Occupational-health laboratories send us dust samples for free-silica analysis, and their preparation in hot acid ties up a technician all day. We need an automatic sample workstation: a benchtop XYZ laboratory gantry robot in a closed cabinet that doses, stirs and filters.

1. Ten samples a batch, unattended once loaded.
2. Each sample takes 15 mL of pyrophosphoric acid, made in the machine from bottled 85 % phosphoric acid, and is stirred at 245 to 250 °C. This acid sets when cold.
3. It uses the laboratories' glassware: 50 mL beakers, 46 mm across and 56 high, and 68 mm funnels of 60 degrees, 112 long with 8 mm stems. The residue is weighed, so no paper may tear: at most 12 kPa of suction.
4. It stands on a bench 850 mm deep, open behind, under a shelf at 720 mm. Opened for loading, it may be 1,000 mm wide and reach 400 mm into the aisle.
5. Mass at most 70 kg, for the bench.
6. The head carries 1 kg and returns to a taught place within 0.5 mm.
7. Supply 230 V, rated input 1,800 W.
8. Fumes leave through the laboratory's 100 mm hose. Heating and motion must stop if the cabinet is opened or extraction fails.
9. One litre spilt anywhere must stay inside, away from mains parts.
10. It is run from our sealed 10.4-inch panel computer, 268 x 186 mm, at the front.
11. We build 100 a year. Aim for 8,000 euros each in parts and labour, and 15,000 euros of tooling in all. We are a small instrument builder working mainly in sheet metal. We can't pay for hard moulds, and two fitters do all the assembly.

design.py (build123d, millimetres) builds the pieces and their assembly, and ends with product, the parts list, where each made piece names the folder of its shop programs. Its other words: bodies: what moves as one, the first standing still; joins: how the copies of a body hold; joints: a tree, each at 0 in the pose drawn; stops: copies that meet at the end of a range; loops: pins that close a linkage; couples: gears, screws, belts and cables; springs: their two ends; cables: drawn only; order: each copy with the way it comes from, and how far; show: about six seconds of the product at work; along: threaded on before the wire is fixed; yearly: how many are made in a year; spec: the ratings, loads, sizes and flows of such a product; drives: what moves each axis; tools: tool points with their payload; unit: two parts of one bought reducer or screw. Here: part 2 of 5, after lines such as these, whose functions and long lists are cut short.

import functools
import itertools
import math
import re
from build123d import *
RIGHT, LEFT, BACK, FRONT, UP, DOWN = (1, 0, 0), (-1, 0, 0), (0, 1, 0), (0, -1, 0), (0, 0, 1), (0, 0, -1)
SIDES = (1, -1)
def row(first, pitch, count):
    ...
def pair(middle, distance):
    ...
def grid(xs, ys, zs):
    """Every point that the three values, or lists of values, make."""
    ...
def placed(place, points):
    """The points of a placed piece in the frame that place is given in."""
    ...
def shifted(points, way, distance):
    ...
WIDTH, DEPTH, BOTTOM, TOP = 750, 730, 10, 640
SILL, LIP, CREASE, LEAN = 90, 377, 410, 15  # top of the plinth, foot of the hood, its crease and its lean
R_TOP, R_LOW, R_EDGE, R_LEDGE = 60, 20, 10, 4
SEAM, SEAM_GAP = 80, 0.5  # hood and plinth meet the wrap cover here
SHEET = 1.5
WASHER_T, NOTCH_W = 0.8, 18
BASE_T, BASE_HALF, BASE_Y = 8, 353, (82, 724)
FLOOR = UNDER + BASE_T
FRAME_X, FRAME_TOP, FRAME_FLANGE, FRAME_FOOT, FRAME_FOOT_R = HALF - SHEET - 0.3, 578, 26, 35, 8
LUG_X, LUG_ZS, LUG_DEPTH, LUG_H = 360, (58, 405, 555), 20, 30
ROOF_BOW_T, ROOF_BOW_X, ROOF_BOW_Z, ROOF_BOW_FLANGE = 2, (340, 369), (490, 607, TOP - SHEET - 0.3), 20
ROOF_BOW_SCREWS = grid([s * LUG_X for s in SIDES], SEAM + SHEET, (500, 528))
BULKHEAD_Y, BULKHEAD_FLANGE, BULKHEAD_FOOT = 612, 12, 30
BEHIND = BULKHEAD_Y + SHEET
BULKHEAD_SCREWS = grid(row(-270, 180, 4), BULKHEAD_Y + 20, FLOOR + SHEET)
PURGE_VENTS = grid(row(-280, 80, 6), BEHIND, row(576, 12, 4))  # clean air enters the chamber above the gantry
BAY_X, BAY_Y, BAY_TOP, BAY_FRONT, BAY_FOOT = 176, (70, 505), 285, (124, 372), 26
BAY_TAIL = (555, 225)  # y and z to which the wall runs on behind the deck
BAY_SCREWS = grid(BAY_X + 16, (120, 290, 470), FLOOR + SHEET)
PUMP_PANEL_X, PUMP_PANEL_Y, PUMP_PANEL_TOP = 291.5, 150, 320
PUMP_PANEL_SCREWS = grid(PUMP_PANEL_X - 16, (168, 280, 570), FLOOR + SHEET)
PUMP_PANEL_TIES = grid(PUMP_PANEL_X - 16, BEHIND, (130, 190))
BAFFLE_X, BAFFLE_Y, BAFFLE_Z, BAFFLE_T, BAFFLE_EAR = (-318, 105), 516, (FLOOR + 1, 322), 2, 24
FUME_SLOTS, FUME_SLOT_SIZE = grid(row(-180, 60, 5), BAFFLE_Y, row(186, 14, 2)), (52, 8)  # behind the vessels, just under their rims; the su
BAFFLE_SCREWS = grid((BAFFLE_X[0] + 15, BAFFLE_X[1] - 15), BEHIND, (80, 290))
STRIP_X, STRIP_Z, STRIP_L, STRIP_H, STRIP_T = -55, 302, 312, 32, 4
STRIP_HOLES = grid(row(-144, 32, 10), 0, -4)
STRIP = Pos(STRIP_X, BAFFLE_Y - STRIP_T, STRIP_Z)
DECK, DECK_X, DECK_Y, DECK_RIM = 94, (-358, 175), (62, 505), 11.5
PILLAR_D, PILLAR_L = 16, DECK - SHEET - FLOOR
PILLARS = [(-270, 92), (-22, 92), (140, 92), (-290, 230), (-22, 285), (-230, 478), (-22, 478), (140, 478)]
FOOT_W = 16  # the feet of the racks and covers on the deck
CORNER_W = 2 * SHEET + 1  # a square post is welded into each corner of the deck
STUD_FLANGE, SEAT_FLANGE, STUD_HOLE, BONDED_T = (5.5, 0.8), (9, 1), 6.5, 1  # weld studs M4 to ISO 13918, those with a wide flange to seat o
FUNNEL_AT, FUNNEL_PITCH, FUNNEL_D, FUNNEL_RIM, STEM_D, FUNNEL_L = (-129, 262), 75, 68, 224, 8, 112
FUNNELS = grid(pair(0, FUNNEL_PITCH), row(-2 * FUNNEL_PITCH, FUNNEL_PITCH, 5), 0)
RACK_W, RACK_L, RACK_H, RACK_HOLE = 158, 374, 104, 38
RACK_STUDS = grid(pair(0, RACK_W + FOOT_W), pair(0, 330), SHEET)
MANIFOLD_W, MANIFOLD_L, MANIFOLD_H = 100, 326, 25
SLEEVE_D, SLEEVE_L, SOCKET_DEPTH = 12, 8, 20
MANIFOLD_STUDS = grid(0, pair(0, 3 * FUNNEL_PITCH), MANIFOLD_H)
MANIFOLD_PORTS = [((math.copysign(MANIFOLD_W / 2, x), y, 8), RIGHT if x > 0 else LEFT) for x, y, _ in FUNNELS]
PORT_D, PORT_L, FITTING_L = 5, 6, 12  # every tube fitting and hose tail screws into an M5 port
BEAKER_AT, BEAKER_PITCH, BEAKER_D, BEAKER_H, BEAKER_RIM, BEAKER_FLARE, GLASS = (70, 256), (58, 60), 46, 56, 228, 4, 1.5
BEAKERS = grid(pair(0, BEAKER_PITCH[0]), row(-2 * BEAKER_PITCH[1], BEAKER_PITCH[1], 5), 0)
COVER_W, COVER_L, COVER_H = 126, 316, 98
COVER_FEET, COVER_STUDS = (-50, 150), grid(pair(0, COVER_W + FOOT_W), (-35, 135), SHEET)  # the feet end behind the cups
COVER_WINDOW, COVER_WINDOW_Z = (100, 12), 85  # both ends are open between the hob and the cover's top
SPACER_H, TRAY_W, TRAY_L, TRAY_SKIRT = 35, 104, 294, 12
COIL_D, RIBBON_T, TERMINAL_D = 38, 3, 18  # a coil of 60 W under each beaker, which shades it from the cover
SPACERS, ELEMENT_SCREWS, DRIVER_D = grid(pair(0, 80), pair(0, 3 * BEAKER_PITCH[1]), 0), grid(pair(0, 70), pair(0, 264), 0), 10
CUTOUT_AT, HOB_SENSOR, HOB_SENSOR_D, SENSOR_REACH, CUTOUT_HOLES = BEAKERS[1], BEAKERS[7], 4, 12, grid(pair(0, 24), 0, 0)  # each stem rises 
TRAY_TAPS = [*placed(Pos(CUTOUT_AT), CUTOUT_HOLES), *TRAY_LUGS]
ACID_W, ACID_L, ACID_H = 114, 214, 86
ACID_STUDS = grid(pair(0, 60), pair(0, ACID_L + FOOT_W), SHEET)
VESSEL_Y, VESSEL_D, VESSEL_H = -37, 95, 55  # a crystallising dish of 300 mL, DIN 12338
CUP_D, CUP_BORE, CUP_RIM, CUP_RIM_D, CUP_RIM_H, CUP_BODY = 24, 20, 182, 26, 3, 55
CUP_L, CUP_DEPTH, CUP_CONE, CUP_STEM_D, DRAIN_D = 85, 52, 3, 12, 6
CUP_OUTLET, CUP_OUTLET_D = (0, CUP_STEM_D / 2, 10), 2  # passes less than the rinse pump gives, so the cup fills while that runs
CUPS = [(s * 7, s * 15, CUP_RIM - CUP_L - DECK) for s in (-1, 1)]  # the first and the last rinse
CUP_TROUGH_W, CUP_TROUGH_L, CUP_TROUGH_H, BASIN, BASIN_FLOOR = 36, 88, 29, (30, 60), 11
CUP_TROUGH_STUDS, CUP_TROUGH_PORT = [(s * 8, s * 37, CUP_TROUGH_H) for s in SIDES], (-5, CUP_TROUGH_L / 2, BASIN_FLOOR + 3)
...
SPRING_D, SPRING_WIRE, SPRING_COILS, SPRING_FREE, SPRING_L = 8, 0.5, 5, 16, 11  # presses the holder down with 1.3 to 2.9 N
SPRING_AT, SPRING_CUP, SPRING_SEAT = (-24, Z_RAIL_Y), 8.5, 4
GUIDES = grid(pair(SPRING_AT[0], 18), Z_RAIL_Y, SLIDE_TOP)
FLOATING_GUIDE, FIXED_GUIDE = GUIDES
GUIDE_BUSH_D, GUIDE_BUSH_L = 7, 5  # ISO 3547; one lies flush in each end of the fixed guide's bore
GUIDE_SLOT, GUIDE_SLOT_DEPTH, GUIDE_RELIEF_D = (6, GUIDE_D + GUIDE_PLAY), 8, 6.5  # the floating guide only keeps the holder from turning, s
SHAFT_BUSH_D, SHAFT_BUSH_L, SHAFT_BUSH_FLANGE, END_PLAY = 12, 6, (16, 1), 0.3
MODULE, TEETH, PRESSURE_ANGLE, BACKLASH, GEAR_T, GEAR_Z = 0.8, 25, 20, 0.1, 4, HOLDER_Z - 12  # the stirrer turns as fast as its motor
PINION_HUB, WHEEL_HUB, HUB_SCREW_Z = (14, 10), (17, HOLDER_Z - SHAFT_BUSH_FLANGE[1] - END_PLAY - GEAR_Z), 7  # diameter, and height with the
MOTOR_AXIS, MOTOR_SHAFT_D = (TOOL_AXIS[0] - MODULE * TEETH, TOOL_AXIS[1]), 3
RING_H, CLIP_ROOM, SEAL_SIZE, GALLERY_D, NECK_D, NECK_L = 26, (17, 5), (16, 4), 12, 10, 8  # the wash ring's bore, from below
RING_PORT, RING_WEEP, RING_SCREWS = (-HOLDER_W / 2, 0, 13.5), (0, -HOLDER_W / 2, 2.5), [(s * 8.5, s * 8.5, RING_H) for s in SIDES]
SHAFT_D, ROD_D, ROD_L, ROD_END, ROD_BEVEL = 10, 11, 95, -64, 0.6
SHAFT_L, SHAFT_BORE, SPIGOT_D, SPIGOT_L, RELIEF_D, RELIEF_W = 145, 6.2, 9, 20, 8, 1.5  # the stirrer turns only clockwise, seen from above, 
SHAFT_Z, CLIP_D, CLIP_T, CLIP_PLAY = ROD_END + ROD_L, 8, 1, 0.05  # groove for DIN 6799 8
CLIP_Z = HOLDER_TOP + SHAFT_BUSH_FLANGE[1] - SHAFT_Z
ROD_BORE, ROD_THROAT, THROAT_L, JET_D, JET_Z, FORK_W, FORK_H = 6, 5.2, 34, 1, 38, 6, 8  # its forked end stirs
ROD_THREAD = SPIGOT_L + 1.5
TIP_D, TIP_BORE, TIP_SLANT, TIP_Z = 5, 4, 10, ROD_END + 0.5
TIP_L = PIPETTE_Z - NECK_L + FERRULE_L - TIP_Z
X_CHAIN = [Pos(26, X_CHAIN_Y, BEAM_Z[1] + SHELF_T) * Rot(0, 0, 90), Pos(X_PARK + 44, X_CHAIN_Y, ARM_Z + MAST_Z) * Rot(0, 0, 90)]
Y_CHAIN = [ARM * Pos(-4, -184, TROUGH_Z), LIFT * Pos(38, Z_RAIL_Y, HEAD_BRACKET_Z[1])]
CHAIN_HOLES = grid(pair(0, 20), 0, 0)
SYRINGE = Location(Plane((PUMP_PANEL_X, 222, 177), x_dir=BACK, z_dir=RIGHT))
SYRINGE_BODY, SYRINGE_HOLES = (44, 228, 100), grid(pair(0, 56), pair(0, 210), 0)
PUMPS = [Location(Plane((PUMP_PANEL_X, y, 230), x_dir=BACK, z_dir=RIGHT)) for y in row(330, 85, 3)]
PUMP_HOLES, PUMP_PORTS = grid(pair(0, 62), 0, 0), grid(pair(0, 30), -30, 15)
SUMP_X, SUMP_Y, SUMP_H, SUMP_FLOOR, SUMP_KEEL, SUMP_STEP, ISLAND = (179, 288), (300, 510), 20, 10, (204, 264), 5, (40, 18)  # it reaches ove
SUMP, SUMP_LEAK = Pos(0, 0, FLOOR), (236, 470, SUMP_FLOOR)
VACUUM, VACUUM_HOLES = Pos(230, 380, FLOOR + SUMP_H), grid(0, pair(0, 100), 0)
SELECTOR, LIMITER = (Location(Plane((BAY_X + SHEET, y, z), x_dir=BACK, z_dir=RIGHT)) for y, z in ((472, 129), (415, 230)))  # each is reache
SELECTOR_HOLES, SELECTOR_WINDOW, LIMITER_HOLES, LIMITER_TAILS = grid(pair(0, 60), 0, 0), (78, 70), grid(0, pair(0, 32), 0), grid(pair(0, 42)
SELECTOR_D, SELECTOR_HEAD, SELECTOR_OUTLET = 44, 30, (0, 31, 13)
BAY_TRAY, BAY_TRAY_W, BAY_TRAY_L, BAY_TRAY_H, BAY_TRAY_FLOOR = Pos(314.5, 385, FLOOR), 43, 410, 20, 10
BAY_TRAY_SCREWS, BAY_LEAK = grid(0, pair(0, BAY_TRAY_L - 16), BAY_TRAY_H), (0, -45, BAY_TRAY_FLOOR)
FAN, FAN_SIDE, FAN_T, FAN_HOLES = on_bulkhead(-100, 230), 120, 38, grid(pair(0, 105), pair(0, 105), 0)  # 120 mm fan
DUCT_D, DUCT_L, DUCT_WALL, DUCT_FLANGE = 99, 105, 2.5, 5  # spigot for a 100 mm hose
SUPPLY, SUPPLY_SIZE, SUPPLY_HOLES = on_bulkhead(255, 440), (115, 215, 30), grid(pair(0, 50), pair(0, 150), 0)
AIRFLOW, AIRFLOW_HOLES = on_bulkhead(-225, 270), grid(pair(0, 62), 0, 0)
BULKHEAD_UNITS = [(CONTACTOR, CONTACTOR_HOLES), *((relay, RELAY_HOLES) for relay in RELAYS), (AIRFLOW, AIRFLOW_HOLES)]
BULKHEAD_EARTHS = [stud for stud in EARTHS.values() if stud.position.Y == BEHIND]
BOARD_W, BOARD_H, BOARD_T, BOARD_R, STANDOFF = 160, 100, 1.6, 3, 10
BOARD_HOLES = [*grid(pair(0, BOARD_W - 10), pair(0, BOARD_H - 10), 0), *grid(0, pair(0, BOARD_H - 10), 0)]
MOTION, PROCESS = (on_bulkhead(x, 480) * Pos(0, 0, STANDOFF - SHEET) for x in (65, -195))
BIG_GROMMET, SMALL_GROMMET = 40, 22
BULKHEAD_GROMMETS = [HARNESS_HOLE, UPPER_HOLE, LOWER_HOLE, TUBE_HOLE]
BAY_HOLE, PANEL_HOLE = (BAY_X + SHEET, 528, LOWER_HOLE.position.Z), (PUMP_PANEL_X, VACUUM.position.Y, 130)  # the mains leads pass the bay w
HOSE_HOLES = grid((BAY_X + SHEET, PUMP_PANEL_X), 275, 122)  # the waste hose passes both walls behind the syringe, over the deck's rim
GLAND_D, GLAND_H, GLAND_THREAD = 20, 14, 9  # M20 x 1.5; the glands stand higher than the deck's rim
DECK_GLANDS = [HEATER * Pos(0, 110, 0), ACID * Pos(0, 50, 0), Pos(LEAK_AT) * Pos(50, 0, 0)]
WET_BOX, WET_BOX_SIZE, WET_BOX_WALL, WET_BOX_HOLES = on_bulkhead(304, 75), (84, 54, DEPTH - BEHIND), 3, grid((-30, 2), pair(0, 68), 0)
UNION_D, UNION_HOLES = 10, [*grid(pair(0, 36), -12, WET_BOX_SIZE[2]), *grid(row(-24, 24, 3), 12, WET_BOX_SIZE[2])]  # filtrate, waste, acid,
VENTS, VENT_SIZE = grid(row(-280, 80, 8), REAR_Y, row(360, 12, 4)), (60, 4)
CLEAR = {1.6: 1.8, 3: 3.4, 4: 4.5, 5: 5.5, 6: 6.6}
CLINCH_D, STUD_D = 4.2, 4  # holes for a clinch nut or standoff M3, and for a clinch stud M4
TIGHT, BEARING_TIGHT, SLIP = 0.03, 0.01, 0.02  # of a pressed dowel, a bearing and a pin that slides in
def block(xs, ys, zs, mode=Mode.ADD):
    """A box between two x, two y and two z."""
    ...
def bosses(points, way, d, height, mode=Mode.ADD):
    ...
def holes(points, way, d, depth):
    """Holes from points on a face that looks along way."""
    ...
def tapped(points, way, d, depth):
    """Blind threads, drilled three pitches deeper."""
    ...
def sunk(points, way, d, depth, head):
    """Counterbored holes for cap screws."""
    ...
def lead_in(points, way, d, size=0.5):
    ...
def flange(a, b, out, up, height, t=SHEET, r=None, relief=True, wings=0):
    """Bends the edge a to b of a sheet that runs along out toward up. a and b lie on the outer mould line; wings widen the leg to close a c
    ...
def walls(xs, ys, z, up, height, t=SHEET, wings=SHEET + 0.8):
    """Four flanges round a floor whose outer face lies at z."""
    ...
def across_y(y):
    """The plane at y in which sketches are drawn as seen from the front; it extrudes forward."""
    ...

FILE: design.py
def make_roof_bow():
    """Ties the two frames together, and carries the front edge of the roof."""
    (inner, outer), (foot, under, top), front = ROOF_BOW_X, ROOF_BOW_Z, SEAM + SHEET
    with BuildPart() as bow:
        with BuildSketch(across_y(front + ROOF_BOW_T)) as outline:
            Polygon((-outer, foot), (-inner, foot), (-inner, under), (inner, under), (inner, foot), (outer, foot), (outer, top), (-outer, top), align=None)
            fillet(outline.vertices().group_by(Axis.Y)[1], R_TOP / 2)
            fillet(outline.vertices().group_by(Axis.Y)[-1], R_TOP)
        extrude(amount=ROOF_BOW_T)
        flange((R_TOP + 8 - outer, front, top), (outer - R_TOP - 8, front, top), UP, BACK, ROOF_BOW_FLANGE, ROOF_BOW_T)
        holes(ROOF_BOW_SCREWS, FRONT, 4, ROOF_BOW_T)
        holes(grid(pair(0, 2 * LUG_X), front, LUG_ZS[-1]), FRONT, 10, ROOF_BOW_T)
    return bow.part


def make_bulkhead():
    """The electrics hang on its back, and it spreads their heat. The exhaust keeps its front under suction, so clean air comes forward through it and down over the gantry."""
    half, top, foot = FRAME_X - SHEET - 0.5, TOP - SHEET - 2, FRAME_X - FRAME_FOOT - 3
    with BuildPart() as bulkhead:
        with BuildSketch(across_y(BEHIND)) as outline:
            Polygon((-foot, FLOOR), (foot, FLOOR), (foot, FLOOR + 12), (half, FLOOR + 12), (half, top), (-half, top), (-half, FLOOR + 12), (-foot, FLOOR + 12), align=None)
            fillet(outline.vertices().group_by(Axis.Y)[-1], R_TOP - 4)
        extrude(amount=SHEET)
        flange((-foot, BULKHEAD_Y, FLOOR), (foot, BULKHEAD_Y, FLOOR), DOWN, BACK, BULKHEAD_FOOT, relief=False)
        flange((R_TOP + 5 - half, BULKHEAD_Y, top), (half - R_TOP - 5, BULKHEAD_Y, top), UP, BACK, BULKHEAD_FLANGE)
        for s in SIDES:
            flange((s * half, BULKHEAD_Y, FLOOR + 16), (s * half, BULKHEAD_Y, FRAME_TOP - 5), (s, 0, 0), BACK, BULKHEAD_FLANGE)
        holes(BULKHEAD_SCREWS, UP, CLEAR[5], SHEET)
        holes([g.position for g in BULKHEAD_GROMMETS], BACK, BIG_GROMMET, SHEET)
        holes([FAN.position], BACK, FAN_SIDE - 6, SHEET)
        holes(placed(FAN, FAN_HOLES), BACK, 5.4, SHEET)  # clinch nuts M4
        holes([(x, BEHIND, z) for board in (MOTION, PROCESS) for x, _, z in placed(board, BOARD_HOLES)], BACK, CLINCH_D, SHEET)
        holes([stud.position for stud in BULKHEAD_EARTHS], BACK, STUD_D, SHEET)
        holes(placed(SUPPLY, SUPPLY_HOLES) + grid(LEFT_POST[0], BEHIND, LEFT_POST_TIES), BACK, CLEAR[5], SHEET)
        holes(BAFFLE_SCREWS + PUMP_PANEL_TIES, BACK, 4, SHEET)
        holes([p for unit, screws in BULKHEAD_UNITS for p in placed(unit, screws)] + placed(WET_BOX, WET_BOX_HOLES), BACK, CLINCH_D, SHEET)
        holes([AIRFLOW.position], BACK, 8, SHEET)
        with BuildSketch(across_y(BEHIND)):
            with Locations([(x, z) for x, _, z in PURGE_VENTS]):
                SlotOverall(*VENT_SIZE)
            with Locations((X_MOTOR, X_BELT_Z)):
                RectangleRounded(NEMA23["side"] + 5, NEMA23["side"] + 17, 3)  # under the supply: the X motor comes out this way
        extrude(amount=SHEET, mode=Mode.SUBTRACT)
    return bulkhead.part


def make_baffle():
    """The dark rear wall of the chamber, closed on top: the fan draws the fumes through its slots, well below the gantry."""
    low, top = BAFFLE_Z
    corner = 2 * BAFFLE_T + 0.5
    side = top - corner
    with BuildPart() as baffle:
        block(BAFFLE_X, (BAFFLE_Y, BAFFLE_Y + BAFFLE_T), (low, side))
        block((BAFFLE_X[0] + corner, BAFFLE_X[1] - corner), (BAFFLE_Y, BAFFLE_Y + BAFFLE_T), BAFFLE_Z)
        for x, s in zip(BAFFLE_X, (-1, 1)):
            flange((x, BAFFLE_Y, low), (x, BAFFLE_Y, side), (s, 0, 0), BACK, BULKHEAD_Y - BAFFLE_Y, BAFFLE_T, relief=False)
            flange((x, BULKHEAD_Y, low), (x, BULKHEAD_Y, side), BACK, (-s, 0, 0), BAFFLE_EAR, BAFFLE_T, relief=False)
        flange((BAFFLE_X[0] + corner, BAFFLE_Y, top), (BAFFLE_X[1] - corner, BAFFLE_Y, top), UP, BACK, BULKHEAD_Y - BAFFLE_Y - 1, BAFFLE_T, relief=False, wings=corner)
        with BuildSketch(across_y(BAFFLE_Y + BAFFLE_T)):
            with Locations([(x, z) for x, _, z in FUME_SLOTS]):
                SlotOverall(*FUME_SLOT_SIZE)
        extrude(amount=BAFFLE_T, mode=Mode.SUBTRACT)
        holes(shifted(BAFFLE_SCREWS, FRONT, SHEET), BACK, CLINCH_D, BAFFLE_T)
        holes(shifted(placed(STRIP, STRIP_HOLES), BACK, STRIP_T), FRONT, CLINCH_D, BAFFLE_T)
    return baffle.part


def make_baffle_strip():
    with BuildPart() as strip:
        with BuildSketch(Plane.XZ):
            RectangleRounded(STRIP_L, STRIP_H, 2)
        extrude(amount=-STRIP_T)
        holes(STRIP_HOLES, FRONT, 4, STRIP_T)
    return strip.part


def make_bay_wall():
    """Parts the chamber from the pump bay; it is low where the arm passes over it."""
    front, rear = BAY_Y
    low, step = SILL + 4, BASE_Y[0] + 4
    with BuildPart() as wall:
        with BuildSketch(Plane.YZ.offset(BAY_X)):
            Polygon((front, low), (step, low), (step, FLOOR), (BAY_TAIL[0], FLOOR), BAY_TAIL, (rear, BAY_TAIL[1]), (rear, BAY_TOP), (step, BAY_TOP), (step, BAY_FRONT[1]), (front, BAY_FRONT[1]), align=None)
        extrude(amount=SHEET)
        flange((BAY_X, front, low), (BAY_X, front, BAY_FRONT[1]), FRONT, RIGHT, BAY_FRONT[0], relief=False)
        flange((BAY_X, step, FLOOR), (BAY_X, BAY_TAIL[0], FLOOR), DOWN, RIGHT, BAY_FOOT, relief=False)
        holes(BAY_SCREWS, UP, CLEAR[5], SHEET)
        holes([BAY_HOLE], RIGHT, BIG_GROMMET, SHEET)
        holes(HOSE_HOLES[:1], RIGHT, SMALL_GROMMET, SHEET)
        holes([SELECTOR.position], RIGHT, SELECTOR_D + 2, SHEET)
        holes(placed(SELECTOR, SELECTOR_HOLES) + placed(LIMITER, LIMITER_HOLES), RIGHT, CLINCH_D, SHEET)
    return wall.part


def make_pump_panel():
    x = PUMP_PANEL_X
    with BuildPart() as panel:
        block((x - SHEET, x), (PUMP_PANEL_Y, BULKHEAD_Y), (FLOOR, PUMP_PANEL_TOP))
        flange((x, PUMP_PANEL_Y + 4, FLOOR), (x, BULKHEAD_Y - 4, FLOOR), DOWN, LEFT, BAY_FOOT)
        for y, out in ((PUMP_PANEL_Y, FRONT), (BULKHEAD_Y, BACK)):
            flange((x, y, FLOOR + 4), (x, y, PUMP_PANEL_TOP), out, LEFT, BAY_FOOT)
        with BuildSketch(Plane(SYRINGE)):
            RectangleRounded(SYRINGE_BODY[0] + 2, SYRINGE_BODY[1] + 2, 2)
        with BuildSketch(*map(Plane, PUMPS)):
            RectangleRounded(NEMA17["side"] + 2, NEMA17["side"] + 2, 2)
        with BuildSketch(Plane(SELECTOR).offset(x - SELECTOR.position.X)):
            RectangleRounded(*SELECTOR_WINDOW, 5)  # the selector valve comes out this way, with its tubes on
        extrude(amount=-SHEET, mode=Mode.SUBTRACT)
        holes(placed(SYRINGE, SYRINGE_HOLES) + [p for pump in PUMPS for p in placed(pump, PUMP_HOLES)], RIGHT, CLINCH_D, SHEET)
        holes([PANEL_HOLE, HOSE_HOLES[1]], RIGHT, SMALL_GROMMET, SHEET)
        holes(PUMP_PANEL_SCREWS, UP, CLEAR[5], SHEET)
        holes(shifted(PUMP_PANEL_TIES, FRONT, SHEET), BACK, CLINCH_D, SHEET)
    return panel.part


def make_bay_tray():
    """Catches what drips from the syringe and the pumps."""
    with BuildPart() as tray:
        block(pair(0, BAY_TRAY_W), pair(0, BAY_TRAY_L), (0, BAY_TRAY_H))
        with BuildSketch(Plane.XY.offset(BAY_TRAY_FLOOR)):
            RectangleRounded(BAY_TRAY_W - 6, BAY_TRAY_L - 32, 8)
        extrude(amount=BAY_TRAY_H, mode=Mode.SUBTRACT)
        holes(BAY_TRAY_SCREWS, UP, CLEAR[5], BAY_TRAY_H)
        tapped([BAY_LEAK], UP, 4, 6)
    return tray.part


def make_sump():
    """Catches what drips between the bay wall and the pump panel; the vacuum pump stands on its two islands."""
    screws = [(x, y, SUMP_H) for x, y, _ in placed(VACUUM, VACUUM_HOLES)]
    with BuildPart() as sump:
        block(SUMP_X, SUMP_Y, (SUMP_STEP, SUMP_H))
        block(SUMP_KEEL, SUMP_Y, (0, SUMP_STEP))
        with BuildSketch(Plane.XY.offset(SUMP_FLOOR)):
            with Locations((sum(SUMP_X) / 2, sum(SUMP_Y) / 2)):
                RectangleRounded(SUMP_X[1] - SUMP_X[0] - 6, SUMP_Y[1] - SUMP_Y[0] - 6, 8)
            with Locations([screw[:2] for screw in screws]):
                RectangleRounded(*ISLAND, 4, mode=Mode.SUBTRACT)
        extrude(amount=SUMP_H, mode=Mode.SUBTRACT)
        holes(screws, UP, CLEAR[5], SUMP_H)
        tapped([SUMP_LEAK], UP, 4, 6)
    return sump.part


def make_wet_box():
    """Leads the liquid lines from the bulkhead to the outside, walled off from the mains; a leak in it weeps out at the back."""
    (w, h, length), wall = WET_BOX_SIZE, WET_BOX_WALL
    with BuildPart() as box:
        with BuildSketch():
            RectangleRounded(w, h + 26, 5)
        extrude(amount=wall)
        with BuildSketch():
            RectangleRounded(w, h, 5)
        extrude(amount=length)
        with BuildSketch():
            RectangleRounded(w - 2 * wall, h - 2 * wall, 2)
        extrude(amount=length - wall, mode=Mode.SUBTRACT)
        holes(UNION_HOLES, UP, UNION_D + 0.4, wall)
        holes([(0, wall + 2.5 - h / 2, length)], UP, 4, wall)
        holes(WET_BOX_HOLES, DOWN, 4, wall)
    return box.part


def make_exhaust_duct():
    with BuildPart() as duct:
        with BuildSketch():
            RectangleRounded(FAN_SIDE, FAN_SIDE, 6)
        extrude(amount=DUCT_FLANGE)
        bosses([(0, 0, 0)], UP, DUCT_D, DUCT_L)
        chamfer(duct.edges().sort_by(Axis.Z)[-1], 1)
        holes([(0, 0, 0)], DOWN, DUCT_D - 2 * DUCT_WALL, DUCT_L)
        holes(FAN_HOLES, DOWN, CLEAR[4], DUCT_FLANGE)
    return duct.part


# ---- Deck and its stations
def make_pillar():
    with BuildPart() as pillar:
        bosses([(0, 0, 0)], UP, PILLAR_D, PILLAR_L)
        chamfer(pillar.edges().filter_by(GeomType.CIRCLE), 0.5)
        tapped([(0, 0, 0)], DOWN, 5, 12)
        tapped([(0, 0, PILLAR_L)], UP, 5, 12)
    return pillar.part


def make_deck():
    """A drip tray of 2 litres with welded corners. The stations stand on weld studs; its only holes are under sealed screws and glands."""
    with BuildPart() as deck:
        block(DECK_X, DECK_Y, (DECK - SHEET, DECK))
        walls(DECK_X, DECK_Y, DECK - SHEET, UP, DECK_RIM, wings=0)
        holes([(x, y, DECK) for x, y in PILLARS], UP, 6, SHEET)
        holes([g.position for g in DECK_GLANDS], UP, GLAND_D + 0.3, SHEET)
    return deck.part


def make_deck_corner():
    """Fills the bend relief and the gap between two walls, and is TIG-welded to both and to the floor."""
    with BuildPart() as corner:
        block(pair(0, CORNER_W), pair(0, CORNER_W), (0, DECK_RIM))
    return corner.part


def make_funnel_rack():
    ends = pair(0, RACK_L)
    with BuildPart() as rack:
        block(pair(0, RACK_W), ends, (RACK_H - SHEET, RACK_H))
        for s in SIDES:
            x = s * RACK_W / 2
            flange((x, ends[0], RACK_H), (x, ends[1], RACK_H), (s, 0, 0), DOWN, RACK_H, relief=False)
            flange((x - s * SHEET, ends[0], 0), (x - s * SHEET, ends[1], 0), DOWN, (s, 0, 0), FOOT_W + SHEET, relief=False)
        holes(shifted(FUNNELS, UP, RACK_H), UP, RACK_HOLE, SHEET)
        holes(RACK_STUDS, UP, STUD_HOLE, SHEET)
    return rack.part


def make_manifold():
    """Each stem has a socket and a side port of its own, from which a tube runs over the deck to the selector valve."""
    with BuildPart() as manifold:
        block(pair(0, MANIFOLD_W), pair(0, MANIFOLD_L), (0, MANIFOLD_H))
        holes(shifted(FUNNELS, UP, MANIFOLD_H), UP, SLEEVE_D, SOCKET_DEPTH)
        for port, way in MANIFOLD_PORTS:
            holes([port], way, PORT_D, (MANIFOLD_W - FUNNEL_PITCH) / 2)
        holes(MANIFOLD_STUDS, UP, STUD_HOLE, MANIFOLD_H)
    return manifold.part


def make_heater_tray():
    """Carries the heater's dish over an air gap; its skirt sheds spills clear of the terminals under it."""
    with BuildPart() as tray:
        block(pair(0, TRAY_W), pair(0, TRAY_L), (0, SHEET))
        walls(pair(0, TRAY_W), pair(0, TRAY_L), SHEET, DOWN, TRAY_SKIRT)
        holes(SPACERS + ELEMENT_SCREWS, DOWN, CLEAR[4] + 0.3, SHEET)
        holes([(0, 0, 0)], DOWN, TERMINAL_D + 6, SHEET)
        holes([HOB_SENSOR, CUTOUT_AT], DOWN, HOB_SENSOR_D + 2, SHEET)
        holes(TRAY_TAPS, DOWN, CLINCH_D, SHEET)
    return tray.part


def make_heater_cover():
    with BuildPart() as cover:
        block(pair(0, COVER_W), pair(0, COVER_L), (COVER_H - SHEET, COVER_H))
        walls(pair(0, COVER_W), pair(0, COVER_L), COVER_H, DOWN, COVER_H)
        for s in SIDES:
            x = s * (COVER_W / 2 - SHEET)
            flange((x, COVER_FEET[0], 0), (x, COVER_FEET[1], 0), DOWN, (s, 0, 0), FOOT_W + SHEET)
        holes(shifted(BEAKERS, UP, COVER_H), UP, BEAKER_D + 1.5, SHEET)
        holes(COVER_STUDS, UP, STUD_HOLE, SHEET)
        with BuildSketch(Plane.XZ):
            with Locations((0, COVER_WINDOW_Z)):
                RectangleRounded(*COVER_WINDOW, 3)
        extrude(amount=COVER_L / 2, both=True, mode=Mode.SUBTRACT)
    return cover.part


def make_acid_cover():
    with BuildPart() as cover:
        block(pair(0, ACID_W), pair(0, ACID_L), (ACID_H - SHEET, ACID_H))
        walls(pair(0, ACID_W), pair(0, ACID_L), ACID_H, DOWN, ACID_H)
        for s in SIDES:
            x, y = ACID_W / 2 - 8, s * (ACID_L / 2 - SHEET)
            flange((-x, y, 0), (x, y, 0), DOWN, (0, s, 0), FOOT_W + SHEET)
        holes([(0, VESSEL_Y, ACID_H)], UP, VESSEL_D + 2, SHEET)
        holes(ACID_STUDS, UP, STUD_HOLE, SHEET)
    return cover.part


CUP_OUTSIDE = [(CUP_STEM_D / 2 - 0.5, 0), (CUP_STEM_D / 2, 0.5), (CUP_STEM_D / 2, CUP_L - CUP_BODY - CUP_CONE), (CUP_D / 2, CUP_L - CUP_BODY),
               (CUP_D / 2, CUP_L - CUP_RIM_H - 1), (CUP_RIM_D / 2, CUP_L - CUP_RIM_H), (CUP_RIM_D / 2, CUP_L)]
CUP_INSIDE = [(CUP_BORE / 2 + 1, CUP_L), (CUP_BORE / 2, CUP_L - 1), (CUP_BORE / 2, CUP_L - CUP_DEPTH)]


def make_rinse_cup():
    """Its stem stands in a socket of the trough, and drains into it; it lifts out for cleaning."""
    with BuildPart() as cup:
        with BuildSketch(Plane.XZ):
            Polygon((DRAIN_D / 2, 0), *CUP_OUTSIDE, *CUP_INSIDE, (DRAIN_D / 2, CUP_L - CUP_DEPTH), align=None)
        revolve(axis=Axis.Z)
        holes([CUP_OUTLET], BACK, CUP_OUTLET_D, CUP_STEM_D / 2)
    return cup.part

def make_cup_trough():
    """Takes what runs out of the two cups and over their rims; the drain pump empties it."""
    with BuildPart() as trough:
        with BuildSketch():
            RectangleRounded(CUP_TROUGH_W, CUP_TROUGH_L, 3)
        extrude(amount=CUP_TROUGH_H)
        with BuildSketch(Plane.XY.offset(BASIN_FLOOR)):
            RectangleRounded(*BASIN, 6)
        extrude(amount=CUP_TROUGH_H, mode=Mode.SUBTRACT)
        holes(CUPS, DOWN, CUP_STEM_D + 0.2, BASIN_FLOOR)
        holes([CUP_TROUGH_PORT], BACK, PORT_D, CUP_TROUGH_L / 2)
        holes(CUP_TROUGH_STUDS, UP, STUD_HOLE, CUP_TROUGH_H)
    return trough.part


# ---- Gantry
def rail_holes(guide, count):
    return row(-guide["pitch"] * (count - 1) / 2, guide["pitch"], count)


def motor_holes(motor):
    return grid(pair(0, motor["holes"]), pair(0, motor["holes"]), 0)


X_RAILS = [Location(Plane((X_MIDDLE, BEAM_Y + SEAT, z), x_dir=RIGHT, z_dir=FRONT)) for z in X_RAIL_ZS]
Y_RAIL = Location(Plane((Y_RAIL_X, Y_MIDDLE, ARM_T - SEAT), x_dir=BACK, z_dir=UP))
Z_RAIL = Location(Plane((SEAT, Z_RAIL_Y, Z_MIDDLE), x_dir=UP, z_dir=LEFT))
X_RAIL_SCREWS = grid(rail_holes(MGN15H, X_RAIL_HOLES)[::2], 0, 0)
Y_RAIL_SCREWS = grid(rail_holes(MGN12C, Y_RAIL_HOLES)[::2], 0, 0)
Z_RAIL_SCREWS = grid([rail_holes(MGN9H, Z_RAIL_HOLES)[k] for k in (0, 2, 5, 7)], 0, 0)
X_BUFFERS = grid(buffers(-X_TRAVEL / 2, X_TRAVEL, MGN15H["block"][0]), 0, 0)
Y_BUFFERS = grid(buffers(-Y_TRAVEL / 2, Y_TRAVEL, Y_BLOCKS[1] - Y_BLOCKS[0] + MGN12C["block"][0]), 0, 0)
Z_BUFFERS = grid(buffers(-Z_STROKE / 2, Z_STROKE, MGN9H["block"][0]), 0, 0)
X_MOTOR_AT = Location(Plane((X_MOTOR, BEAM_Y + BEAM_T, X_BELT_Z), x_dir=RIGHT, z_dir=FRONT))
Y_MOTOR_AT = Location(Plane((Y_BELT_X, Y_MOTOR, MOUNT_TOP), x_dir=LEFT, z_dir=DOWN))
Z_MOTOR_AT = Location(Plane((*SPINDLE, LIFT_H + END_T), x_dir=BACK, z_dir=DOWN))
X_SENSOR = Location(Plane((X_PARK, BEAM_Y, X_HOME_Z), x_dir=UP, z_dir=FRONT))
Y_SENSOR = Location(Plane(Y_HOME, x_dir=LEFT, z_dir=FRONT))
Z_SENSOR = Location(Plane((SPINDLE[0], Z_RAIL_Y, LIFT_H), x_dir=FRONT, z_dir=DOWN))
X_LEAD_HOLE = (X_PARK - 20, BEAM_Y, X_HOME_Z)
BEAM_SCREWS = [*grid(LEFT_POST[0], BEAM_Y, POST_SCREW_ZS), *grid(pair(RIGHT_POST_X, 24), BEAM_Y, POST_SCREW_ZS[::2])]


def make_left_post():
    _, w, depth = LEFT_POST
    with BuildPart() as post:
        block(pair(0, w), (0, depth), (0, POST_TOP - FLOOR))
        tapped(LEFT_POST_FEET, DOWN, 5, 12)
        tapped(grid(0, 0, [z - FLOOR for z in POST_SCREW_ZS]), FRONT, 5, 12)
        tapped(grid(0, depth, [z - FLOOR for z in LEFT_POST_TIES]), BACK, 4, 10)
        holes([LEDGE], FRONT, LEDGE_D - TIGHT, LEDGE_DEPTH + 2)
    return post.part


def make_right_post():
    """Its head reaches toward the baffle, and its foot toward the bay wall."""
    levels = [z - FLOOR for z in (FLOOR, *POST_STEPS, POST_TOP)]
    with BuildPart() as post:
        for xs, zs in zip((POST_FOOT, POST_SHAFT, POST_HEAD), itertools.pairwise(levels)):
            block(xs, (0, RIGHT_POST_T), zs)
        tapped(RIGHT_POST_FEET, DOWN, 5, 12)
        tapped([(x - RIGHT_POST_X, 0, z - FLOOR) for x, _, z in BEAM_SCREWS[len(POST_SCREW_ZS):]], FRONT, 5, 12)
        holes([LEDGE], FRONT, LEDGE_D - TIGHT, LEDGE_DEPTH + 2)
    return post.part


def beam_seats():
    """Each X rail lies on its seat's lower shoulder."""
    with BuildSketch(Plane.XZ) as seats:
        with Locations([(X_MIDDLE, z + 0.5) for z in X_RAIL_ZS]):
            RectangleRounded(X_RAIL_L + 36, MGN15H["rail"][0] + 1, 6.5)
    return seats.sketch


def make_beam():
    def here(points):
        return placed(BEAM.inverse(), points)

    with BuildPart() as beam:
        block(BEAM_X, (0, BEAM_T), BEAM_Z)
        extrude(beam_seats(), amount=-SEAT, mode=Mode.SUBTRACT)
        for rail in X_RAILS:
            holes(here(placed(rail, X_RAIL_SCREWS + X_BUFFERS)), FRONT, 3, BEAM_T - SEAT)
        sunk(here(BEAM_SCREWS), FRONT, 5, BEAM_T, 5.5)
        holes(here([X_MOTOR_AT.position]), BACK, NEMA23["pilot"] + 0.1, BEAM_T)
        lead_in(here([X_MOTOR_AT.position]), BACK, NEMA23["pilot"] + 0.1)
        holes(here(placed(X_MOTOR_AT, motor_holes(NEMA23))), BACK, 4, BEAM_T)
        holes(here(placed(X_SENSOR, SENSOR_HOLES)), FRONT, 3, BEAM_T)
        holes(here([X_LEAD_HOLE]), FRONT, 16, BEAM_T)
        with BuildSketch(Plane.XZ):
            with Locations((X_IDLER, X_BELT_Z)):
                SlotCenterToCenter(TENSION, CLEAR[5])
        extrude(amount=-BEAM_T, mode=Mode.SUBTRACT)
        tapped(here(SHELF_SCREWS), UP, 4, 9)
    return beam.part


def make_loop_shelf():
    with BuildPart() as shelf:
        block(SHELF_X, (BEAM_Y, BULKHEAD_Y - 1), (0, SHELF_T))
        fillet(shelf.edges().filter_by(Axis.Z), 3)
        holes([(x, y, 0) for x, y, _ in SHELF_SCREWS], DOWN, CLEAR[4], SHELF_T)
        holes([(x, y, 0) for x, y, _ in placed(X_CHAIN[0], CHAIN_HOLES)], DOWN, 3, SHELF_T)
    return shelf.part


def make_x_carriage():
    with BuildPart() as carriage:
        block(CARRIAGE_X, (0, CARRIAGE_T), (CARRIAGE_FOOT, CARRIAGE_TOP))
        block(VANE_X, (CARRIAGE_T, CARRIAGE_T + VANE_H), pair(X_HOME_Z - ARM_Z, VANE_T))
        sunk(X_BLOCK_SCREWS, FRONT, 3, CARRIAGE_T, 3.5)
        holes(placed(Y_SENSOR, SENSOR_HOLES), FRONT, 3, CARRIAGE_T)
        tapped(shifted(ARM_SCREWS, UP, CARRIAGE_FOOT), DOWN, 4, 11.5)
        tapped(shifted(ANCHOR_SCREWS, DOWN, ANCHOR_T), UP, 4, 8)
        tapped(GUSSET_SCREWS[-2:], RIGHT, 4, 8)
    return carriage.part


def make_belt_anchor():
    with BuildPart() as anchor:
        block(CARRIAGE_X, (0, ANCHOR_W), (0, ANCHOR_T))
        holes([(x, y, 0) for x, y, _ in ANCHOR_SCREWS], DOWN, CLEAR[4], ANCHOR_T)
        holes([(x, y, 0) for x, y, _ in placed(X_CLAMP, CLAMP_HOLES)], DOWN, 3, ANCHOR_T)
    return anchor.part


def make_belt_clamp():
    """Its grooved land lies on the belt's teeth and its heel on the carriage; the screws pull between the two."""
    with BuildPart() as clamp:
        block(pair(0, CLAMP_L), (0, CLAMP_W), (0, CLAMP_T))
        block(pair(0, CLAMP_L), (CLAMP_W - CLAMP_HEEL, CLAMP_W), (-BELT_T, 0))
        with BuildSketch():
            with Locations((0, CLAMP_LAND / 2 - 1)), GridLocations(BELT_PITCH, 0, CLAMP_GROOVES, 1):
                SlotOverall(CLAMP_LAND + 2, GROOVE_W, rotation=90)
        extrude(amount=GROOVE_DEPTH, mode=Mode.SUBTRACT)
        holes(CLAMP_HOLES, DOWN, CLEAR[3], CLAMP_T)
    return clamp.part


def arm_seat():
    """The Y rail lies against its right shoulder."""
    with BuildSketch(Plane.XY.offset(ARM_T)) as seat:
        with Locations((Y_RAIL_X + MGN12C["rail"][0] / 2, -4)):
            RectangleRounded(24, ARM_L + 10, 5, align=(Align.MAX, Align.MAX))
    return seat.sketch


def make_arm():
    with BuildPart() as arm:
        block(pair(0, ARM_W), (-ARM_L, CARRIAGE_T), (0, ARM_T))
        extrude(arm_seat(), amount=-SEAT, mode=Mode.SUBTRACT)
        block(pair(0, ARM_W), (0, CARRIAGE_T), (CARRIAGE_FOOT, ARM_T), Mode.SUBTRACT)
        holes(placed(Y_RAIL, Y_RAIL_SCREWS + Y_BUFFERS), UP, 3, ARM_T - SEAT)
        holes([(Y_BELT_X, Y_MOTOR, ARM_T)], UP, PULLEY_ROOM, 2)
        holes(ARM_SCREWS + MOUNT_SCREWS, DOWN, CLEAR[4], ARM_T)
        with BuildSketch():
            with Locations((Y_BELT_X, Y_IDLER)):
                SlotCenterToCenter(TENSION, CLEAR[5], rotation=90)
        extrude(amount=ARM_T, mode=Mode.SUBTRACT)
        with BuildSketch():
            with Locations((Y_BELT_X, Y_IDLER)):
                RectangleRounded(8.3, 12 + TENSION, 2.5)  # holds an M5 nut by its flats
        extrude(amount=NUT_POCKET, mode=Mode.SUBTRACT)
        tapped(ARM_SIDE_HOLES, RIGHT, 4, 8)
    return arm.part


def make_y_motor_mount():
    """A shelf on one leg, which stands beside the belt."""
    with BuildPart() as mount:
        block(MOUNT_X, pair(Y_MOTOR, MOUNT_L), (MOUNT_TOP - MOUNT_T, MOUNT_TOP))
        block((MOUNT_X[1] - LEG_W, MOUNT_X[1]), pair(Y_MOTOR, LEG_L), (ARM_T, MOUNT_TOP))
        holes([Y_MOTOR_AT.position], UP, NEMA17["pilot"] + 0.1, 2)
        lead_in([Y_MOTOR_AT.position], UP, NEMA17["pilot"] + 0.1, 0.3)
        holes([Y_MOTOR_AT.position], UP, PULLEY_ROOM, MOUNT_T)
        holes(placed(Y_MOTOR_AT, motor_holes(NEMA17)), UP, CLEAR[3], MOUNT_T)
        tapped(shifted(MOUNT_SCREWS, UP, ARM_T), DOWN, 4, 10)
    return mount.part


def make_gusset():
    """Braces the arm; its two flanges carry the Y chain and the end of the X chain."""
    x, rear = ARM_W / 2, CARRIAGE_T
    with BuildPart() as gusset:
        with BuildSketch(Plane.YZ.offset(x)):
            Polygon((GUSSET_TOE, 0), (rear, 0), (rear, MAST_Z - 60), (MAST_Y[1], MAST_Z - 25), (MAST_Y[1], MAST_Z), (MAST_Y[0], MAST_Z), (MAST_Y[0], MAST_Z - 12), (-25, MAST_Z - 40), (TROUGH_Y[1] + 10, TROUGH_Z),
                    (TROUGH_Y[0], TROUGH_Z), (TROUGH_Y[0], TROUGH_Z - 18), (GUSSET_TOE, ARM_T), align=None)
            with Locations((Y_MOTOR, MOUNT_TOP + NEMA17["length"] / 2)):
                RectangleRounded(*GUSSET_WINDOW, 2, mode=Mode.SUBTRACT)
        extrude(amount=GUSSET_T)
        flange((x + GUSSET_T, TROUGH_Y[0], TROUGH_Z), (x + GUSSET_T, TROUGH_Y[1], TROUGH_Z), UP, LEFT, TROUGH_W, GUSSET_T)
        flange((x, MAST_Y[0], MAST_Z), (x, MAST_Y[1], MAST_Z), UP, RIGHT, MAST_W, GUSSET_T, relief=False)
        holes(GUSSET_SCREWS, LEFT, CLEAR[4], GUSSET_T)
        holes(placed(ARM.inverse() * X_CHAIN[1], CHAIN_HOLES) + placed(ARM.inverse() * Y_CHAIN[0], CHAIN_HOLES), UP, 3, GUSSET_T)
    return gusset.part


def make_y_carriage():
    (left, right), (front, rear), jaw = Y_CARRIAGE_X, pair(0, Y_CARRIAGE_L), pair(Y_CLAMP.position.Y, CLAMP_L)
    with BuildPart() as carriage:
        with BuildSketch():
            Polygon((left, front), (right, front), (right, jaw[1]), (right - Y_CARRIAGE_TAPER, rear), (left, rear), align=None)
        extrude(amount=Y_CARRIAGE_T)
        block((right - JAW_T, right), jaw, (-JAW_H, 0))
        sunk(Y_BLOCK_SCREWS, UP, 3, Y_CARRIAGE_T, 3)
        tapped(placed(Y_CARRIAGE.inverse() * LIFT, shifted(LIFT_SCREWS, RIGHT, LIFT_T - SEAT)), LEFT, 4, 11)
        tapped(shifted(placed(Y_CLAMP, CLAMP_HOLES), LEFT, BELT_T), RIGHT, 3, 6)
        holes([Y_FLAG], BACK, 3 - TIGHT, 9)
    return carriage.part


def make_lift_plate():
    with BuildPart() as plate:
        block((0, LIFT_T), (0, LIFT_W), (0, LIFT_H))
        block((0, SEAT), Z_SEAT, (0, LIFT_H), Mode.SUBTRACT)
        block((LIFT_T - SEAT, LIFT_T), (0, LIFT_W), LIFT_GROOVE, Mode.SUBTRACT)
        holes(placed(Z_RAIL, Z_RAIL_SCREWS + Z_BUFFERS), LEFT, 3, LIFT_T - SEAT)
        holes(LIFT_SCREWS, LEFT, CLEAR[4], LIFT_T)
        holes(HEAD_BRACKET_SCREWS + CLOSER_SCREWS, RIGHT, 3, LIFT_T)
        tapped(SHROUD_REAR_SCREWS, BACK, 3, 6)
        tapped(grid(LIFT_T / 2, END_YS, 0), DOWN, 3, 9)
        tapped(grid(LIFT_T / 2, END_YS, LIFT_H), UP, 3, 9)
    return plate.part


def make_motor_bracket():
    with BuildPart() as bracket:
        block((BRACKET_X, LIFT_T), (0, LIFT_W), (0, END_T))
        fillet(bracket.edges().filter_by(Axis.Z).group_by(Axis.X)[0], 5)
        holes([(*SPINDLE, END_T)], UP, NEMA17["pilot"] + 0.1, END_T)
        lead_in([(*SPINDLE, END_T)], UP, NEMA17["pilot"] + 0.1)
        holes(placed(Pos(*SPINDLE), motor_holes(NEMA17)) + grid(LIFT_T / 2, END_YS, 0), DOWN, CLEAR[3], END_T)
        holes(shifted(placed(Z_SENSOR, SENSOR_HOLES), DOWN, LIFT_H), DOWN, 3, END_T)
    return bracket.part


def make_screw_foot():
    """The floor of the shroud. It carries the lead screw's bearing and the dosing tip, and the probe passes through it."""
    with BuildPart() as foot:
        block((SHROUD_X, LIFT_T), SHROUD_Y, (-END_T, 0))
        fillet(foot.edges().filter_by(Axis.Z), 2)
        holes([(*SPINDLE, 0)], UP, 16 - BEARING_TIGHT, 5)  # bearing 625-2RS
        lead_in([(*SPINDLE, 0)], UP, 16 - BEARING_TIGHT)
        holes([(*SPINDLE, 0)], UP, ANVIL_D, END_T)
        holes(grid(LIFT_T / 2, END_YS, 0), UP, CLEAR[3], END_T)
        holes([(*TOOL_AXIS, 0)], UP, ROD_D + 3, END_T)
        holes([(*DOSING_AT, 0)], UP, DOSING_D + 0.1, END_T)
        holes([DOSING_SCREW], FRONT, 3, DOSING_AT[1] - SHROUD_Y[0])
        tapped(SHROUD_SIDE_SCREWS, LEFT, 3, 6)
    return foot.part


def make_shroud():
    """With the foot, the lift plate and the closer it makes a box that is open only at the top, so that the fumes pass outside the drives."""
    x, front, rear, low, top = SHROUD_X - SHROUD_T, SHROUD_Y[0] - SHROUD_T - 0.5, SHROUD_Y[1] + SHROUD_T, -END_T, LIFT_H
    with BuildPart() as shroud:
        block((x, SHROUD_X), (front, rear), (low, top))
        for y, out in ((front, FRONT), (rear, BACK)):
            flange((x, y, low), (x, y, top), out, RIGHT, LIFT_T - x, SHROUD_T, relief=False)
        holes(shifted(SHROUD_REAR_SCREWS, BACK, SHROUD_T), BACK, CLEAR[3] + 0.4, SHROUD_T)
        holes(SHROUD_SIDE_SCREWS, RIGHT, CLEAR[3] + 0.4, SHROUD_T)
    return shroud.part


def make_shroud_closer():
    """Shuts the shroud in front of the lift plate; the leads and tubes come in over it."""
    with BuildPart() as closer:
        block((LIFT_T, LIFT_T + SHROUD_T), (SHROUD_Y[0], -1), (-END_T, CLOSER_TOP))
        block((LIFT_T, LIFT_T + SHROUD_T), (-1, CLOSER_TAB[0]), CLOSER_TAB[1:])
        fillet(closer.edges().filter_by(Axis.X), 1)
        holes(CLOSER_SCREWS, LEFT, CLEAR[3], SHROUD_T)
    return closer.part


def make_wash_ring():
    """Feeds rinse water into the top of the turning shaft. A lip seal shuts its gallery below, over a weep hole, and the pipette's neck shuts it above."""
    with BuildPart() as ring:
        with BuildSketch():
            RectangleRounded(HOLDER_W, HOLDER_W, 2)
        extrude(amount=RING_H)
        holes([(0, 0, 0)], DOWN, *CLIP_ROOM)
        holes([(0, 0, CLIP_ROOM[1])], DOWN, *SEAL_SIZE)
        lead_in([(0, 0, CLIP_ROOM[1])], DOWN, SEAL_SIZE[0], 0.3)
        holes([(0, 0, 0)], DOWN, GALLERY_D, RING_H - NECK_L)
        holes([(0, 0, RING_H)], UP, NECK_D, NECK_L)
        holes([RING_PORT], LEFT, PORT_D, HOLDER_W / 2)
        holes([RING_WEEP], FRONT, 2, HOLDER_W / 2)
        holes(RING_SCREWS, UP, CLEAR[3], RING_H)
    return ring.part


def make_slide():
    with BuildPart() as slide:
        block(SLIDE_X, SLIDE_Y, (SLIDE_FOOT, SLIDE_TOP))
        sunk(Z_BLOCK_SCREWS, LEFT, 3, SLIDE_X[1] - SLIDE_X[0], SLIDE_X[1] - SLIDE_X[0] - 7.5)
        holes([(*SPINDLE, SLIDE_TOP)], UP, 10.4, SLIDE_H)
        lead_in([(*SPINDLE, SLIDE_TOP)], UP, 10.4, 0.3)
        tapped(NUT_SCREWS, UP, 3, 8)
        holes([FIXED_GUIDE], UP, GUIDE_BUSH_D, SLIDE_H)
        lead_in([FIXED_GUIDE], UP, GUIDE_BUSH_D, 0.3)
        lead_in(shifted([FIXED_GUIDE], DOWN, SLIDE_H), DOWN, GUIDE_BUSH_D, 0.3)
        with BuildSketch(Plane(FLOATING_GUIDE)):
            SlotOverall(*GUIDE_SLOT)
        extrude(amount=-GUIDE_SLOT_DEPTH, mode=Mode.SUBTRACT)
        chamfer(slide.faces().sort_by(Axis.Z)[-1].inner_wires().sort_by_distance(FLOATING_GUIDE)[0].edges(), 0.3)
        holes(shifted([FLOATING_GUIDE], DOWN, SLIDE_H), DOWN, GUIDE_RELIEF_D, SLIDE_H - GUIDE_SLOT_DEPTH)
        holes([(*SPRING_AT, SLIDE_FOOT)], DOWN, SPRING_CUP, SPRING_L - SPRING_SEAT - TIP_FLOAT)
        holes([(SPINDLE[0], Z_RAIL_Y, SLIDE_TOP)], UP, 3 - TIGHT, 12)
    return slide.part


STIRRER_AT = Location(Plane((*MOTOR_AXIS, HOLDER_Z + HOLDER_FLOOR), x_dir=RIGHT, z_dir=DOWN))
STIRRER_HOLES = grid(pair(0, 9), 0, 0)  # N20 gear motor


def make_tool_holder():
    """Carries the stirrer's two bushes and its motor; its tongue reaches back under the slide."""
    with BuildPart() as holder:
        block(HOLDER_X, HOLDER_Y, (HOLDER_Z, HOLDER_TOP))
        block(TONGUE_X, (HOLDER_Y[1], TONGUE_END), (HOLDER_Z, HOLDER_TOP))
        fillet(holder.edges().filter_by(Axis.Z).group_by(Axis.Y)[1].sort_by(Axis.X)[0], 6)
        fillet(holder.edges().filter_by(Axis.Z).group_by(Axis.Y)[0], 2)
        block(HOLDER_X, (HOLDER_Y[1], TONGUE_END), (TONGUE_TOP, HOLDER_TOP), Mode.SUBTRACT)
        holes([(*MOTOR_AXIS, HOLDER_TOP)], UP, 16.5, HOLDER_H - HOLDER_FLOOR)
        holes([(*MOTOR_AXIS, HOLDER_Z)], DOWN, 4.1, HOLDER_FLOOR)
        holes(placed(STIRRER_AT, STIRRER_HOLES), UP, CLEAR[1.6], HOLDER_FLOOR)
        holes([(*TOOL_AXIS, HOLDER_TOP)], UP, SHAFT_BUSH_D, HOLDER_H)
        for z, way in ((HOLDER_TOP, UP), (HOLDER_Z, DOWN)):
            lead_in([(*TOOL_AXIS, z)], way, SHAFT_BUSH_D)
        tapped(placed(Pos(*TOOL_AXIS, HOLDER_TOP - RING_H), RING_SCREWS), UP, 3, 10)
        holes(shifted(GUIDES, DOWN, GUIDE_L), UP, 4, TONGUE_T)
        holes([(*SPRING_AT, TONGUE_TOP)], UP, SPRING_CUP, SPRING_SEAT)
    return holder.part


def spur_gear(hub, bore):
    """Involute teeth, of which one points along x, under a hub with a set screw."""
    pitch, slant = MODULE * TEETH / 2, math.radians(PRESSURE_ANGLE)
    base, root, tip = pitch * math.cos(slant), pitch - 1.25 * MODULE, pitch + MODULE

    def flank(r, side):
        roll = math.acos(min(1, base / r))
        angle = (math.pi * MODULE / 2 - BACKLASH) / (2 * pitch) + math.tan(slant) - slant - math.tan(roll) + roll
        return r * math.cos(angle), side * r * math.sin(angle)

    with BuildSketch() as tooth:
        with BuildLine():
            for side in SIDES:
                Spline([flank(r, side) for r in row(base, (tip - base) / 4, 5)])
            ThreePointArc(flank(tip, 1), (tip, 0), flank(tip, -1))
            Polyline(flank(base, 1), flank(root - MODULE, 1), flank(root - MODULE, -1), flank(base, -1))
        make_face()
    with BuildPart() as gear:
        with BuildSketch():
            Circle(root)
            with PolarLocations(0, TEETH):
                add(tooth.sketch)
        extrude(amount=GEAR_T)
        bosses([(0, 0, 0)], UP, *hub)
        holes([(0, 0, 0)], DOWN, bore + SLIP, hub[1])
        holes([(hub[0] / 2, 0, HUB_SCREW_Z)], RIGHT, 3, hub[0] / 2)
    return gear.part


def make_stirrer_pinion():
    return spur_gear(PINION_HUB, MOTOR_SHAFT_D)


def make_stirrer_wheel():
    return spur_gear(WHEEL_HUB, SHAFT_D)


def make_tip():
    """One length of straight PTFE tube, which the rod's throat guides. Its end is cut aslant, so that it can't seal on a floor."""
    with BuildPart() as tip:
        bosses([(0, 0, TIP_L)], DOWN, TIP_D, TIP_L + 1)
        holes([(0, 0, TIP_L)], UP, TIP_BORE, TIP_L + 1)
        split(bisect_by=Plane(Pos(-TIP_D / 2, 0, 0) * Rot(0, -TIP_SLANT, 0)))
    return tip.part


def make_dosing_tip():
    with BuildPart() as tip:
        bosses([(0, 0, 0)], UP, DOSING_D, DOSING_L)
        holes([(0, 0, 0)], DOWN, DOSING_BORE, DOSING_L)
    return tip.part


def make_tip_spring():
    with BuildPart() as spring:
        bosses([(0, 0, 0)], UP, SPRING_D, SPRING_L)
        holes([(0, 0, 0)], DOWN, SPRING_D - 2 * SPRING_WIRE, SPRING_L)
    return spring.part


SPIGOT_R = SPIGOT_D / 2
SHAFT_FOOT = [(SPIGOT_R - ROD_BEVEL, -SPIGOT_L), (SPIGOT_R, ROD_BEVEL - SPIGOT_L), (SPIGOT_R, 0), (SHAFT_D / 2 - 0.1, 0), (SHAFT_D / 2, 0.1)]


def make_stirrer_shaft():
    """A tube that hangs on a clip over the upper bush. z = 0 is the shoulder of its threaded spigot, which stays well above the vessels."""
    with BuildPart() as shaft:
        with BuildSketch(Plane.XZ):
            Polygon((SHAFT_BORE / 2, -SPIGOT_L), *SHAFT_FOOT, (SHAFT_D / 2, SHAFT_L - ROD_BEVEL), (SHAFT_D / 2 - ROD_BEVEL, SHAFT_L), (SHAFT_BORE / 2, SHAFT_L), align=None)
            with Locations((CLIP_D / 2, CLIP_Z - CLIP_PLAY)):
                Rectangle(SHAFT_D, CLIP_T + CLIP_PLAY, align=Align.MIN, mode=Mode.SUBTRACT)
            with Locations((RELIEF_D / 2, -RELIEF_W)):
                Rectangle(SHAFT_D, RELIEF_W, align=Align.MIN, mode=Mode.SUBTRACT)
        revolve(axis=Axis.Z)
    return shaft.part


def make_stirrer_rod():
    """Solid PTFE, so that no metal meets the hot acid. It stirs with its two prongs, and lands on them."""
    with BuildPart() as rod:
        bosses([(0, 0, 0)], UP, ROD_D, ROD_L)
        chamfer(rod.edges().filter_by(GeomType.CIRCLE), ROD_BEVEL)
        tapped([(0, 0, ROD_L)], UP, SPIGOT_D, ROD_THREAD)
        holes([(0, 0, ROD_L)], UP, ROD_BORE, ROD_L - THROAT_L)
        holes([(0, 0, 0)], DOWN, ROD_THROAT, THROAT_L)
        holes([(ROD_D / 2, 0, JET_Z)], RIGHT, JET_D, ROD_D)
        block(pair(0, ROD_D), pair(0, FORK_W), (0, FORK_H), Mode.SUBTRACT)
    return rod.part


def make_head_bracket():
    (front, rear), (low, top), t = HEAD_BRACKET_Y, HEAD_BRACKET_Z, HEAD_BRACKET_T
    with BuildPart() as bracket:
        block((LIFT_T, LIFT_T + t), HEAD_BRACKET_Y, (low, top))
        flange((LIFT_T, front, top), (LIFT_T, rear, top), UP, RIGHT, HEAD_BRACKET_W, t, relief=False)
        holes(HEAD_BRACKET_SCREWS, LEFT, CLEAR[3], t)
        holes(placed(LIFT.inverse() * Y_CHAIN[1], CHAIN_HOLES), UP, 3, t)
    return bracket.part


def bare_board():
    with BuildPart() as board:
        with BuildSketch():
            RectangleRounded(BOARD_W, BOARD_H, BOARD_R)
        extrude(amount=BOARD_T)
        holes(BOARD_HOLES, DOWN, 3.2, BOARD_T)
    return board.part


def make_motion_board():
    return bare_board()


def make_process_board():
    return bare_board()


# ---- Bought parts, to their catalogue sizes
ORIGIN = [(0, 0, 0)]
CAP = {1.6: (3, 1.5), 3: (5.5, 2.5), 4: (7, 3), 5: (8.5, 4)}  # head and key of ISO 4762
BUTTON = {3: (5.7, 1.65, 2), 4: (7.6, 2.2, 2.5), 5: (9.5, 2.75, 3)}  # ISO 7380
NUT = {3: (5.5, 2.4), 4: (7, 3.2), 5: (8, 4.7), 10: (16, 5)}  # flats and height
WAVE_T, WAVE_D = 0.5, {3: 7, 4: 9}  # a wave washer, pressed flat
LOCK_T, FLANGE_NUT_H = 0.5, 4.6  # a toothed washer, pressed flat
WELD_STUDS = {"Deck stud": (10, STUD_FLANGE), "Manifold stud": (35, STUD_FLANGE), "Seat stud": (12, SEAT_FLANGE)}


def hexagon(z, flats, height, mode=Mode.ADD):
    with BuildSketch(Plane.XY.offset(z), mode=Mode.PRIVATE) as outline:
        RegularPolygon(flats / 2, 6, major_radius=False)
    extrude(outline.sketch, amount=height, mode=mode)


def turned(*outline):
    """Adds the body that an outline of (radius, z) makes about z."""
    with BuildSketch(Plane.XZ, mode=Mode.PRIVATE) as section:
        Polygon(*outline, align=None)
    revolve(section.sketch, axis=Axis.Z)

@functools.cache
def make_standard(name):
    """A fastener by its name in the catalogue, such as ISO4762 M3x10."""
    kind, size = name.split()
    d, length = (*map(float, re.findall(r"[\d.]+", size)), 0)[:2]
    with BuildPart() as part:
        if kind in ("ISO4762", "ISO7380", "ISO10642", "ISO4026", "STUD"):
            tip, way = 0.12 * d, 1 if kind == "STUD" else -1
            turned((0, 0), (d / 2, 0), (d / 2, way * (length - tip)), (d / 2 - tip, way * length), (0, way * length))
        if kind == "ISO4762":
            head, key = CAP[d]
            turned((0, 0), (head / 2, 0), (head / 2, 0.9 * d), (0.45 * head, d), (0, d))
            hexagon(d, key, -0.55 * d, Mode.SUBTRACT)
        elif kind == "ISO7380":
            head, high, key = BUTTON[d]
            turned((0, 0), (head / 2, 0), (head / 2, 0.15 * high), (0.45 * head, 0.4 * high), (0.34 * head, 0.76 * high), (0.22 * head, high), (0, high))
            hexagon(high, key, -0.6 * high, Mode.SUBTRACT)
        elif kind == "ISO10642":
            turned((0, 0), (1.12 * d, 0), (d / 2, -0.62 * d), (0, -0.62 * d))
            hexagon(0, 0.6 * d, -0.45 * d, Mode.SUBTRACT)
        elif kind == "ISO4026":
            hexagon(0, d / 2, -0.5 * d, Mode.SUBTRACT)
        elif kind in ("ISO4032", "ISO4035"):
            hexagon(0, *NUT[d])
            holes(ORIGIN, DOWN, d, NUT[d][1])
        elif kind == "ISO7040":
            flats, high = NUT[d]
            hexagon(0, flats, high)
            turned((0, high), (flats / 2 - 0.25, high), (0.4 * flats, high + 0.3 * d), (0, high + 0.3 * d))
            holes(ORIGIN, DOWN, d, high + 0.3 * d)
        elif kind == "DIN137":
            turned((d / 2 + 0.15, 0), (WAVE_D[d] / 2, 0), (WAVE_D[d] / 2, WAVE_T), (d / 2 + 0.15, WAVE_T))
        elif kind == "DIN6799":
            turned((d / 2, 0), (d, 0), (d, CLIP_T), (d / 2, CLIP_T))
            block((0, d), pair(0, d - 1), (0, CLIP_T), Mode.SUBTRACT)
        elif kind in ("ISO2338", "MAGNET"):
            bosses(ORIGIN, UP, d, length)
            chamfer(part.edges().filter_by(GeomType.CIRCLE), 0.25)
        elif kind == "NYLON":
            turned((d / 2 + 0.15, 0), (4.5, 0), (4.5, WASHER_T), (d / 2 + 0.15, WASHER_T))
        elif kind == "INSERT":
            turned((d / 2, 0), (d / 2 + 0.5, 0), (d / 2 + 0.5, -length), (d / 2, -length))
        elif kind == "STANDOFF":
            turned((d / 2, 0), (2.1, 0), (2.1, length), (d / 2, length))
        elif kind == "CLINCH":
            shank, body, high = {3: (4.2, 6.3, 1.5), 4: (5.4, 7.9, 2)}[d]
            turned((d / 2, -0.9), (shank / 2, -0.9), (shank / 2, 0), (body / 2, 0), (body / 2, high), (d / 2, high))
    return part.part


def make_ring(bore, outside, width):
    with BuildPart() as ring:
        turned((bore / 2, 0), (outside / 2, 0), (outside / 2, width), (bore / 2, width))
    return ring.part


def make_stud_buffer(d, height, thread, stud):
    """A foot or buffer that stands on z = 0, with its stud below."""
    with BuildPart() as buffer:
        bosses(ORIGIN, UP, d, height)
        fillet(buffer.edges().sort_by(Axis.Z)[-1], 0.8)
        bosses(ORIGIN, DOWN, thread, stud)
    return buffer.part


def make_grommet(hole, wall):
    """Its flange lies on z = 0, and its lip snaps behind the wall."""
    r = hole / 2
    with BuildPart() as grommet:
        turned((r - 2, 2), (r + 3, 2), (r + 3, 0), (r, 0), (r, -wall), (r + 0.5, -wall), (r - 0.5, -wall - 2), (r - 2, -wall - 2))
    return grommet.part


def make_gland():
    """The O-ring under its hexagon and the rubber insert that seals each lead are not drawn"""
    with BuildPart() as gland:
        hexagon(0, GLAND_D + 4, 4)
        turned((0, -GLAND_THREAD), (GLAND_D / 2, -GLAND_THREAD), (GLAND_D / 2, 0), (11, 4), (11, GLAND_H - 3), (8, GLAND_H), (0, GLAND_H))
        holes([(0, 0, GLAND_H)], UP, 13, GLAND_H + GLAND_THREAD)
    return gland.part


def make_gland_nut():
    with BuildPart() as nut:
        hexagon(0, GLAND_D + 4, 5)
        holes(ORIGIN, DOWN, GLAND_D, 5)
    return nut.part


def make_stem_sleeve():
    """Its flared mouth leads the stem to a short lip, under which the bore is free."""
    lip, free, plug = STEM_D / 2 - 0.15, STEM_D / 2 + 0.5, SLEEVE_D / 2 + 0.2
    with BuildPart() as sleeve:
        turned((lip, 2), (lip, 3), (8.5, 10), (10, 10), (8, 0), (plug, 0), (plug, -SLEEVE_L), (free, -SLEEVE_L), (free, 1))
    return sleeve.part
